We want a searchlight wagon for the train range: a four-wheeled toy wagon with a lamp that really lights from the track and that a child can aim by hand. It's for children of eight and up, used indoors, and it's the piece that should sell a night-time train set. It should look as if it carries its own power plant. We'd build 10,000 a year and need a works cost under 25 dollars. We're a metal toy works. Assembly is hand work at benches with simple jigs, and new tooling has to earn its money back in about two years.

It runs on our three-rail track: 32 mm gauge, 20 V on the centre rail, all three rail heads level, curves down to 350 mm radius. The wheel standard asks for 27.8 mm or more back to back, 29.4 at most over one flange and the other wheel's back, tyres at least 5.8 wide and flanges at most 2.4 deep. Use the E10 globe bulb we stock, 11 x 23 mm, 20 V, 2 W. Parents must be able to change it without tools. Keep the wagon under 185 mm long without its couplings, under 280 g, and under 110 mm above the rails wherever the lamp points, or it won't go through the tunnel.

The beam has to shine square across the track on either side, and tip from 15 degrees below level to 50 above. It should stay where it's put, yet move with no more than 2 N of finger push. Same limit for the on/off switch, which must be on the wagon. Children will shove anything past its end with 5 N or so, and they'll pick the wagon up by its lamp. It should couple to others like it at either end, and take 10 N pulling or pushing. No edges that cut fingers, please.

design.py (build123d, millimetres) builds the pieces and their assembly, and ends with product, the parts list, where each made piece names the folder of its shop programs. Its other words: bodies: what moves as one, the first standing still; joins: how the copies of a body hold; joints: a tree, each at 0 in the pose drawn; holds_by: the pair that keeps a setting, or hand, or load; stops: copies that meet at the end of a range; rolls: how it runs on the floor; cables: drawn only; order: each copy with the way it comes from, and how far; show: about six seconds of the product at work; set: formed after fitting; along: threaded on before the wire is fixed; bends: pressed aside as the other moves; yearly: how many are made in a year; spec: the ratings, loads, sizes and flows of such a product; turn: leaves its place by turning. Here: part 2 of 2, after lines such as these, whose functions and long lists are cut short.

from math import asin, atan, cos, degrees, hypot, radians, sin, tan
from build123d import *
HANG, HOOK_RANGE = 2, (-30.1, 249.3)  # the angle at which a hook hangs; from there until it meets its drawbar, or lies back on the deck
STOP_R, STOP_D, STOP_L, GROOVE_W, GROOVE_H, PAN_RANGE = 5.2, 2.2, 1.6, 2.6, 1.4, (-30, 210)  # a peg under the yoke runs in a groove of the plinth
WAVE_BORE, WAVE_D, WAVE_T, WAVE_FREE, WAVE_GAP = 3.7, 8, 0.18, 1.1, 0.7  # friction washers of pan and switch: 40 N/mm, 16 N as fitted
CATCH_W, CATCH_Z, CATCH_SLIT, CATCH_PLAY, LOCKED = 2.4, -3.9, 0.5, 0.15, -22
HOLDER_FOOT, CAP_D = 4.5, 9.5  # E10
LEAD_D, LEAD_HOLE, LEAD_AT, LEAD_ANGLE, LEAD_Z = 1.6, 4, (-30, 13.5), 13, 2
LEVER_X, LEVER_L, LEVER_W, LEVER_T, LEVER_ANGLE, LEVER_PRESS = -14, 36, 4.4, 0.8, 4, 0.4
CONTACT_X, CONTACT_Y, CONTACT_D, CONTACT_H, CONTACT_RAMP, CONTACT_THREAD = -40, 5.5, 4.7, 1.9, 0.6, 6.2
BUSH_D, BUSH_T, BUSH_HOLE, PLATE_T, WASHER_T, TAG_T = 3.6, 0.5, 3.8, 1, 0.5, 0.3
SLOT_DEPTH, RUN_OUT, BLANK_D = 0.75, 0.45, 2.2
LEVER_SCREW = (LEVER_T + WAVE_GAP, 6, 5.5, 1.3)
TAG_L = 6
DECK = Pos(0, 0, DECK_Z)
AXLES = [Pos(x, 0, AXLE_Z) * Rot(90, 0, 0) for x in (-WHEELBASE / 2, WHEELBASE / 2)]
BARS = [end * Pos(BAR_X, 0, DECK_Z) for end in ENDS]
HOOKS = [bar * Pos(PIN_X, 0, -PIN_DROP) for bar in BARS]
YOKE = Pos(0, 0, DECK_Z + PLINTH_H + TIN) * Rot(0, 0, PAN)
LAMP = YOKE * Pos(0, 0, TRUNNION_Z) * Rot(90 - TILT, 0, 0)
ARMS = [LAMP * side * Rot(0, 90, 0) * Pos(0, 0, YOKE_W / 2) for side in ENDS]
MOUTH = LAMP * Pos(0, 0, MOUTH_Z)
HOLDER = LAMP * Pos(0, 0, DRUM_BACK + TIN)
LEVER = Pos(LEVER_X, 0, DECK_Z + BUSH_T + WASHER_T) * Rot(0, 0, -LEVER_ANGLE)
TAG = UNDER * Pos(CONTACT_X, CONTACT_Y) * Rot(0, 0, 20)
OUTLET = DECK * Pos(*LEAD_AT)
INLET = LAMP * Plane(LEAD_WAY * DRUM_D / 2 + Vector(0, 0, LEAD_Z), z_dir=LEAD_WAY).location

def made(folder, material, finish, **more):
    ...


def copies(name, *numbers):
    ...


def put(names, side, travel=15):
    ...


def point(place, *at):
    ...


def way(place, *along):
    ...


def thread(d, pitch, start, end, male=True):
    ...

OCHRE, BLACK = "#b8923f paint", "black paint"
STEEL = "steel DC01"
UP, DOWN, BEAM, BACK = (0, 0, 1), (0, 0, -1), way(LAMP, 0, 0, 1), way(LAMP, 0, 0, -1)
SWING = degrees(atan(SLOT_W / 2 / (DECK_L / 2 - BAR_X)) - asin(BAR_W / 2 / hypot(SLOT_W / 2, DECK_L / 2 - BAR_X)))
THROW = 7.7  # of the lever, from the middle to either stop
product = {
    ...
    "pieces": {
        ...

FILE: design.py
        "Drum": made("drum", STEEL, OCHRE, inside="tin"),
        "Trunnion": made("trunnion", "cold-heading steel C10C", "nickel"),
        "Trunnion spring": made("trunnion_spring", "stainless steel 304", "stainless steel"),
        "Reflector": made("reflector", "brass C260", "nickel"),
        "Window": made("window", "PC", "clear"),
        "Bezel": made("bezel", "brass C260", "nickel", set=True),
        "Insulating plate": made("insulating_plate", "card", "#7a3b28 plastic"),

        "Stop lug": made("stop_lug", "brass C260", "nickel"),
        "Pickup": made("pickup", "stainless spring steel 301", "stainless steel", flexible=True),
        "Switch lever": made("switch_lever", "phosphor bronze", "nickel", flexible=True),
        "Lever screw": made("lever_screw", "cold-heading steel C10C", "nickel", threads=thread(2.5, 0.45, -RUN_OUT, -LEVER_SCREW[1])),
        "Knob": made("knob", "brass C260", "nickel", set=True),
        "Contact screw": made("contact_screw", "brass C260", "nickel", threads=thread(2.5, 0.45, -RUN_OUT, -CONTACT_THREAD)),
        "Box screw, thread lock": {"bought": "ISO 1207 cheese-head screw M2.5x4", "material": "steel", "finish": "nickel", "threads": thread(2.5, 0.45, 0, -4)},
        "Holder screw, thread lock": {"bought": "ISO 1207 cheese-head screw M2.5x4", "material": "steel", "finish": "nickel", "threads": thread(2.5, 0.45, 0, -4)},
        "Plinth screw, thread lock": {"bought": "ISO 1207 cheese-head screw M3x10", "material": "steel", "finish": "nickel", "threads": thread(3, 0.5, 0, -10)},
        "Hook pin": {"bought": "semi-tubular rivet 1.6 x 12.5, round head 3.6", "material": "cold-heading steel C10C", "finish": "blackened steel", "set": True},
        "Box nut": {"bought": "ISO4032 M2.5"},
        "Terminal nut": {"bought": "ISO4032 M2.5"},
        "Plinth nut": {"bought": "ISO4032 M3"},
        "Lever washer": {"bought": "ISO7089 M2.5"},
        "Wave washer": {"bought": f"curved spring washer {WAVE_BORE} x {WAVE_D} x {WAVE_T}, free height {WAVE_FREE}, 16 N at {WAVE_GAP}", "material": "spring steel", "finish": "nickel"},
        "Trunnion clip": {"bought": "DIN6799 1.5"},
        "Terminal spring washer": {"bought": "DIN137 M2.5", "finish": "zinc steel"},
        "Cord stop": {"bought": "crimp-on cord stop 5 x 1.5, bore 1.6", "material": "aluminium 1050-H14", "finish": "aluminium"},  # crimped on the lead, which holds it
        "Insulating bush": {"bought": "insulating shoulder washer for M2.5", "material": "PA6", "finish": "black plastic"},
        "Grommet": {"bought": "rubber grommet for a 4 hole, bore 1.6", "material": "rubber", "finish": "#8c7440 rubber"},
        "Solder tag": {"bought": "solder tag M2.5", "material": "brass C260", "finish": "tin"},
        "Lamp holder": {"bought": "E10 lamp holder, shell earthed to its foot", "material": "brass C260", "finish": "nickel", "grams": 3,
                        "threads": thread(2.5, 0.45, 0, 4.1, male=False) + thread(CAP_D, 1.8, HOLDER_FOOT, 13, male=False)},
        "Bulb": {"bought": "E10 globe bulb 20 V 2 W, 11 x 23", "material": "glass", "finish": "clear", "grams": 1.5, "threads": thread(CAP_D, 1.8, 2.5, 12)},
    },
    "bodies": {
        "frame": ["Deck-1"],
        "wheelset 1": ["Axle-1", *copies("Wheel", 1, 2)],
        "wheelset 2": ["Axle-2", *copies("Wheel", 3, 4)],
        **{f"drawbar {n}": [f"Drawbar-{n}", f"Hook pin-{n}"] for n in (1, 2)},  # the pin is captive between its heads and free to turn
        **{f"hook {n}": [f"Hook-{n}"] for n in (1, 2)},
        "yoke": ["Yoke-1", "Thrust washer-1", *copies("Trunnion", 1, 2), *copies("Trunnion spring", 1, 2), *copies("Trunnion clip", 1, 2)],
        "lamp": ["Drum-1", "Lamp holder-1", "Holder screw, thread lock-1", "Bulb-1", "Reflector-1", "Window-1", "Bezel-1", "Grommet-2", "Cord stop-2"],
        "lever": ["Switch lever-1", "Knob-1"],
    },
    "joins": [
        *[[f"Handrail-{n}", "Deck-1", "solder"] for n in (1, 2)],
        *[[f"Axle guard-{n}", f"Side frame-{(n + 1) // 2}", "solder"] for n in (1, 2, 3, 4)],
        *[[f"Axle box-{n}", f"Axle guard-{n}", "solder"] for n in (1, 2, 3, 4)],
        *[[f"Buffer-{n}", f"Side frame-{side}", "stake"] for n, side in ((1, 1), (2, 2), (3, 2), (4, 1))],
        *[[f"Wheel-{n}", f"Axle-{(n + 1) // 2}", "press"] for n in (1, 2, 3, 4)],
        *[[f"Drawbar rivet-{n}", "Deck-1", "stake"] for n in (1, 2)],
        ["Box-1", "Deck-1", "stake"],
        ["Knob-1", "Switch lever-1", "stake"],
        ["Bezel-1", "Drum-1", "snap"],  # the click of the bayonet; the bezel is turned back and lifted off to change the bulb
    ],
    "joints": [
        *[{"name": f"axle {n}", "type": "hinge", "on": "frame", "moves": f"wheelset {n}", "at": point(place, 0, 0, 0), "axis": [0, 1, 0]} for n, place in enumerate(AXLES, 1)],
        *[{"name": f"swing {n}", "type": "hinge", "on": "frame", "moves": f"drawbar {n}", "at": point(place, 0, 0, -1), "axis": UP, "range": [-SWING, SWING]} for n, place in enumerate(BARS, 1)],
        *[{"name": f"lift {n}", "type": "hinge", "on": f"drawbar {n}", "moves": f"hook {n}", "at": point(place, 0, 0, 0), "axis": way(place, 0, -1, 0), "range": HOOK_RANGE, "holds_by": "hand"} for n, place in enumerate(HOOKS, 1)],
        {"name": "pan", "type": "hinge", "on": "frame", "moves": "yoke", "at": point(YOKE, 0, 0, 2), "axis": UP, "range": PAN_RANGE, "holds_by": ["Wave washer-1", "Yoke-1"]},
        # The drum swings clear through the yoke, and the lead limits it
        {"name": "tilt", "type": "hinge", "on": "yoke", "moves": "lamp", "at": point(LAMP, 0, 0, 0), "axis": way(LAMP, -1, 0, 0), "holds_by": ["Trunnion spring-1", "Drum-1"]},
        {"name": "switch", "type": "hinge", "on": "frame", "moves": "lever", "at": point(LEVER, 0, 0, LEVER_T / 2), "axis": UP, "range": [LEVER_ANGLE - THROW, LEVER_ANGLE + THROW], "holds_by": ["Wave washer-2", "Switch lever-1"]},
    ],
    "stops": [
        *[{"joint": f"swing {n}", "at": at, "between": [f"Drawbar-{n}", "Deck-1"]} for n in (1, 2) for at in (-SWING, SWING)],
        *[{"joint": f"lift {n}", "at": at, "between": [f"Hook-{n}", stop]} for n in (1, 2) for at, stop in zip(HOOK_RANGE, (f"Drawbar-{n}", "Deck-1"))],
        *[{"joint": "pan", "at": at, "between": ["Yoke-1", "Plinth-1"]} for at in PAN_RANGE],
        {"joint": "switch", "at": LEVER_ANGLE - THROW, "between": ["Switch lever-1", "Stop lug-1"]},
        {"joint": "switch", "at": LEVER_ANGLE + THROW, "between": ["Switch lever-1", "Stop lug-2"]},
    ],
    "bends": [["Switch lever-1", "Contact screw-1"], ["Switch lever-1", "Contact screw-2"]],
    "rolls": {"along": [1, 0, 0], "wheels": [["axle 1", "Wheel-1"], ["axle 2", "Wheel-3"]]},
    # Circuit: centre rail, pickup, lever screw, lever, far contact screw, solder tag, lead, bulb; back through the holder's shell,
    # drum, trunnions and their sleeves, yoke, thrust washer, plinth, side frames, guards, axles and wheels, whose bearing faces are bare, to the running rails
    "cables": [{"d": LEAD_D, "finish": "#c9a23f fabric", "through": [
        ["frame", point(TAG, TAG_L, 0, -TAG_T - LEAD_D / 2), way(TAG, 1, 0, -0.3)],
        ["frame", point(OUTLET, 0, 0, -2.5), UP],
        ["frame", point(OUTLET, 0, 0, 0.6), [0.5, 0.3, 1]],
        ["frame", point(DECK, -12.5, 28, 5.3), [1, 0.6, 0.15]],
        ["frame", point(DECK, -0.5, 29.5, 8.7), [1, -0.7, 0.45]],
        ["frame", point(DECK, -0.5, 15, 15), [-0.35, -1, 0.4]],
        ["lamp", point(INLET, 0, 0, 1), way(INLET, 0, 0, -1)],
        ["lamp", point(INLET, 0, 0, -2.5), way(INLET, 0, 0, -1)],
        ["lamp", point(HOLDER, 0, -8.5, HOLDER_FOOT - 1 + TAG_T / 2), BACK]]}],
    # Deck and sides are painted once their handrails, guards and axle boxes are soldered on. The lead goes in with the cord stops,
    # and is soldered to the tag and the lamp holder before these are screwed down
    "order": [
        {"put": ["Deck-1"]},
        put(copies("Handrail", 1, 2), UP),
        *[{"group": f"side {n}", "steps": [{"put": [f"Side frame-{n}"]}, put(copies("Axle guard", 2 * n - 1, 2 * n), DOWN), put(copies("Axle box", 2 * n - 1, 2 * n), (0, y, 0))]} for n, y in ((1, -1), (2, 1))],
        *[{"group": f"wheelset {n}", "steps": [{"put": [f"Axle-{n}"]}, put([f"Wheel-{2 * n - 1}"], (0, -1, 0)), put([f"Wheel-{2 * n}"], (0, 1, 0))]} for n in (1, 2)],
        *[{"group": f"coupler {n}", "steps": [{"put": [f"Drawbar-{n}"]}, put([f"Hook-{n}"], DOWN), put([f"Hook pin-{n}"], (0, -1, 0))]} for n in (1, 2)],
        put(["@coupler 1"], (1, 0, 0), 25), put(["@coupler 2"], (-1, 0, 0), 25), put(copies("Drawbar rivet", 1, 2), DOWN),
        put(["Grommet-1"], UP), put(["Cord stop-1"], DOWN), put(copies("Insulating bush", 1, 2, 3), UP), put(["Insulating plate-1"], DOWN),
        put(copies("Stop lug", 1, 2), UP), put(copies("Contact screw", 1, 2), UP), put(["Solder tag-1"], DOWN),
        put(["Terminal spring washer-1"], DOWN), put(["Terminal nut-1"], DOWN),
        put(["Box-1"], UP), put(["Box screw, thread lock-1"], UP), put(["Box nut-1"], DOWN),
        {"group": "lever", "steps": [{"put": ["Switch lever-1"]}, put(["Knob-1"], UP)]},
        put(["Lever washer-1"], UP), put(["@lever"], UP), put(["Wave washer-2"], UP), put(["Lever screw-1"], UP),
        put(["Pickup-1"], DOWN, 35), put(copies("Terminal spring washer", 2, 3), DOWN), put(copies("Terminal nut", 2, 3), DOWN),
        put(["@side 2"], (0, 1, 0), 20), put(["Buffer-2"], (1, 0, 0)), put(["Buffer-3"], (-1, 0, 0)),
        {"put": ["@wheelset 1"], "path": [[0, -4, 0], [0, 0, -30]]}, {"put": ["@wheelset 2"], "path": [[0, -4, 0], [12, 0, -4], [0, 0, -30]]},
        put(["@side 1"], (0, -1, 0), 20), put(["Buffer-1"], (1, 0, 0)), put(["Buffer-4"], (-1, 0, 0)),
        put(["Plinth-1"], UP), put(copies("Plinth screw, thread lock", 1, 2), UP), put(copies("Plinth nut", 1, 2), DOWN),
        put(["Thrust washer-1"], UP), put(["Yoke-1"], UP), put(["Wave washer-1"], UP), put(["Pan screw, thread lock-1"], UP),
        {"group": "drum", "steps": [{"put": ["Drum-1"]}, put(["Grommet-2"], way(INLET, 0, 0, 1))]},
        put(["@drum"], UP, 30),
        *[put([f"Trunnion-{n}"], way(place, 0, 0, 1)) for n, place in enumerate(ARMS, 1)],
        *[{"put": [f"Trunnion spring-{n}"], "path": [way(place, 0, 0, -9), way(LAMP, 0, 0, 25)]} for n, place in enumerate(ARMS, 1)],
        put(copies("Trunnion clip", 1, 2), BEAM, 25),
        {"put": ["Cord stop-2"], "path": [way(INLET, 0, 0, -3), way(LAMP, 0, 0, 25)]},
        put(["Lamp holder-1"], BEAM, 35), put(["Holder screw, thread lock-1"], BACK), put(["Bulb-1"], BEAM, 30),
        {"group": "front", "steps": [{"put": ["Reflector-1"]}, put(["Window-1"], BEAM), put(["Bezel-1"], BEAM)]},
        {**put(["@front"], BEAM), "turn": {"at": point(MOUTH, 0, 0, 0), "axis": BEAM, "angle": -2 * LOCKED}},
    ],
    "show": [
        {"move": {"switch": LEVER_ANGLE + THROW, "roll": 60}, "seconds": 1.2},
        {"move": {"switch": LEVER_ANGLE - THROW}, "seconds": 0.6},
        {"light": True, "seconds": 0.4},
        {"move": {"pan": -30, "tilt": 43}, "seconds": 1.3},
        {"move": {"pan": 150, "tilt": -34}, "seconds": 1.8},
        {"move": {"pan": 0, "tilt": 0, "lift 1": 90, "roll": 0}, "seconds": 1.2},
    ],
    "spec": {"volts": 20, "watts": 2, "size": [181, 60, 98], "grams": 236, "loads": [{"on": "Hook pin-1", "newtons": 10, "way": [1, 0, 0]}]},
}
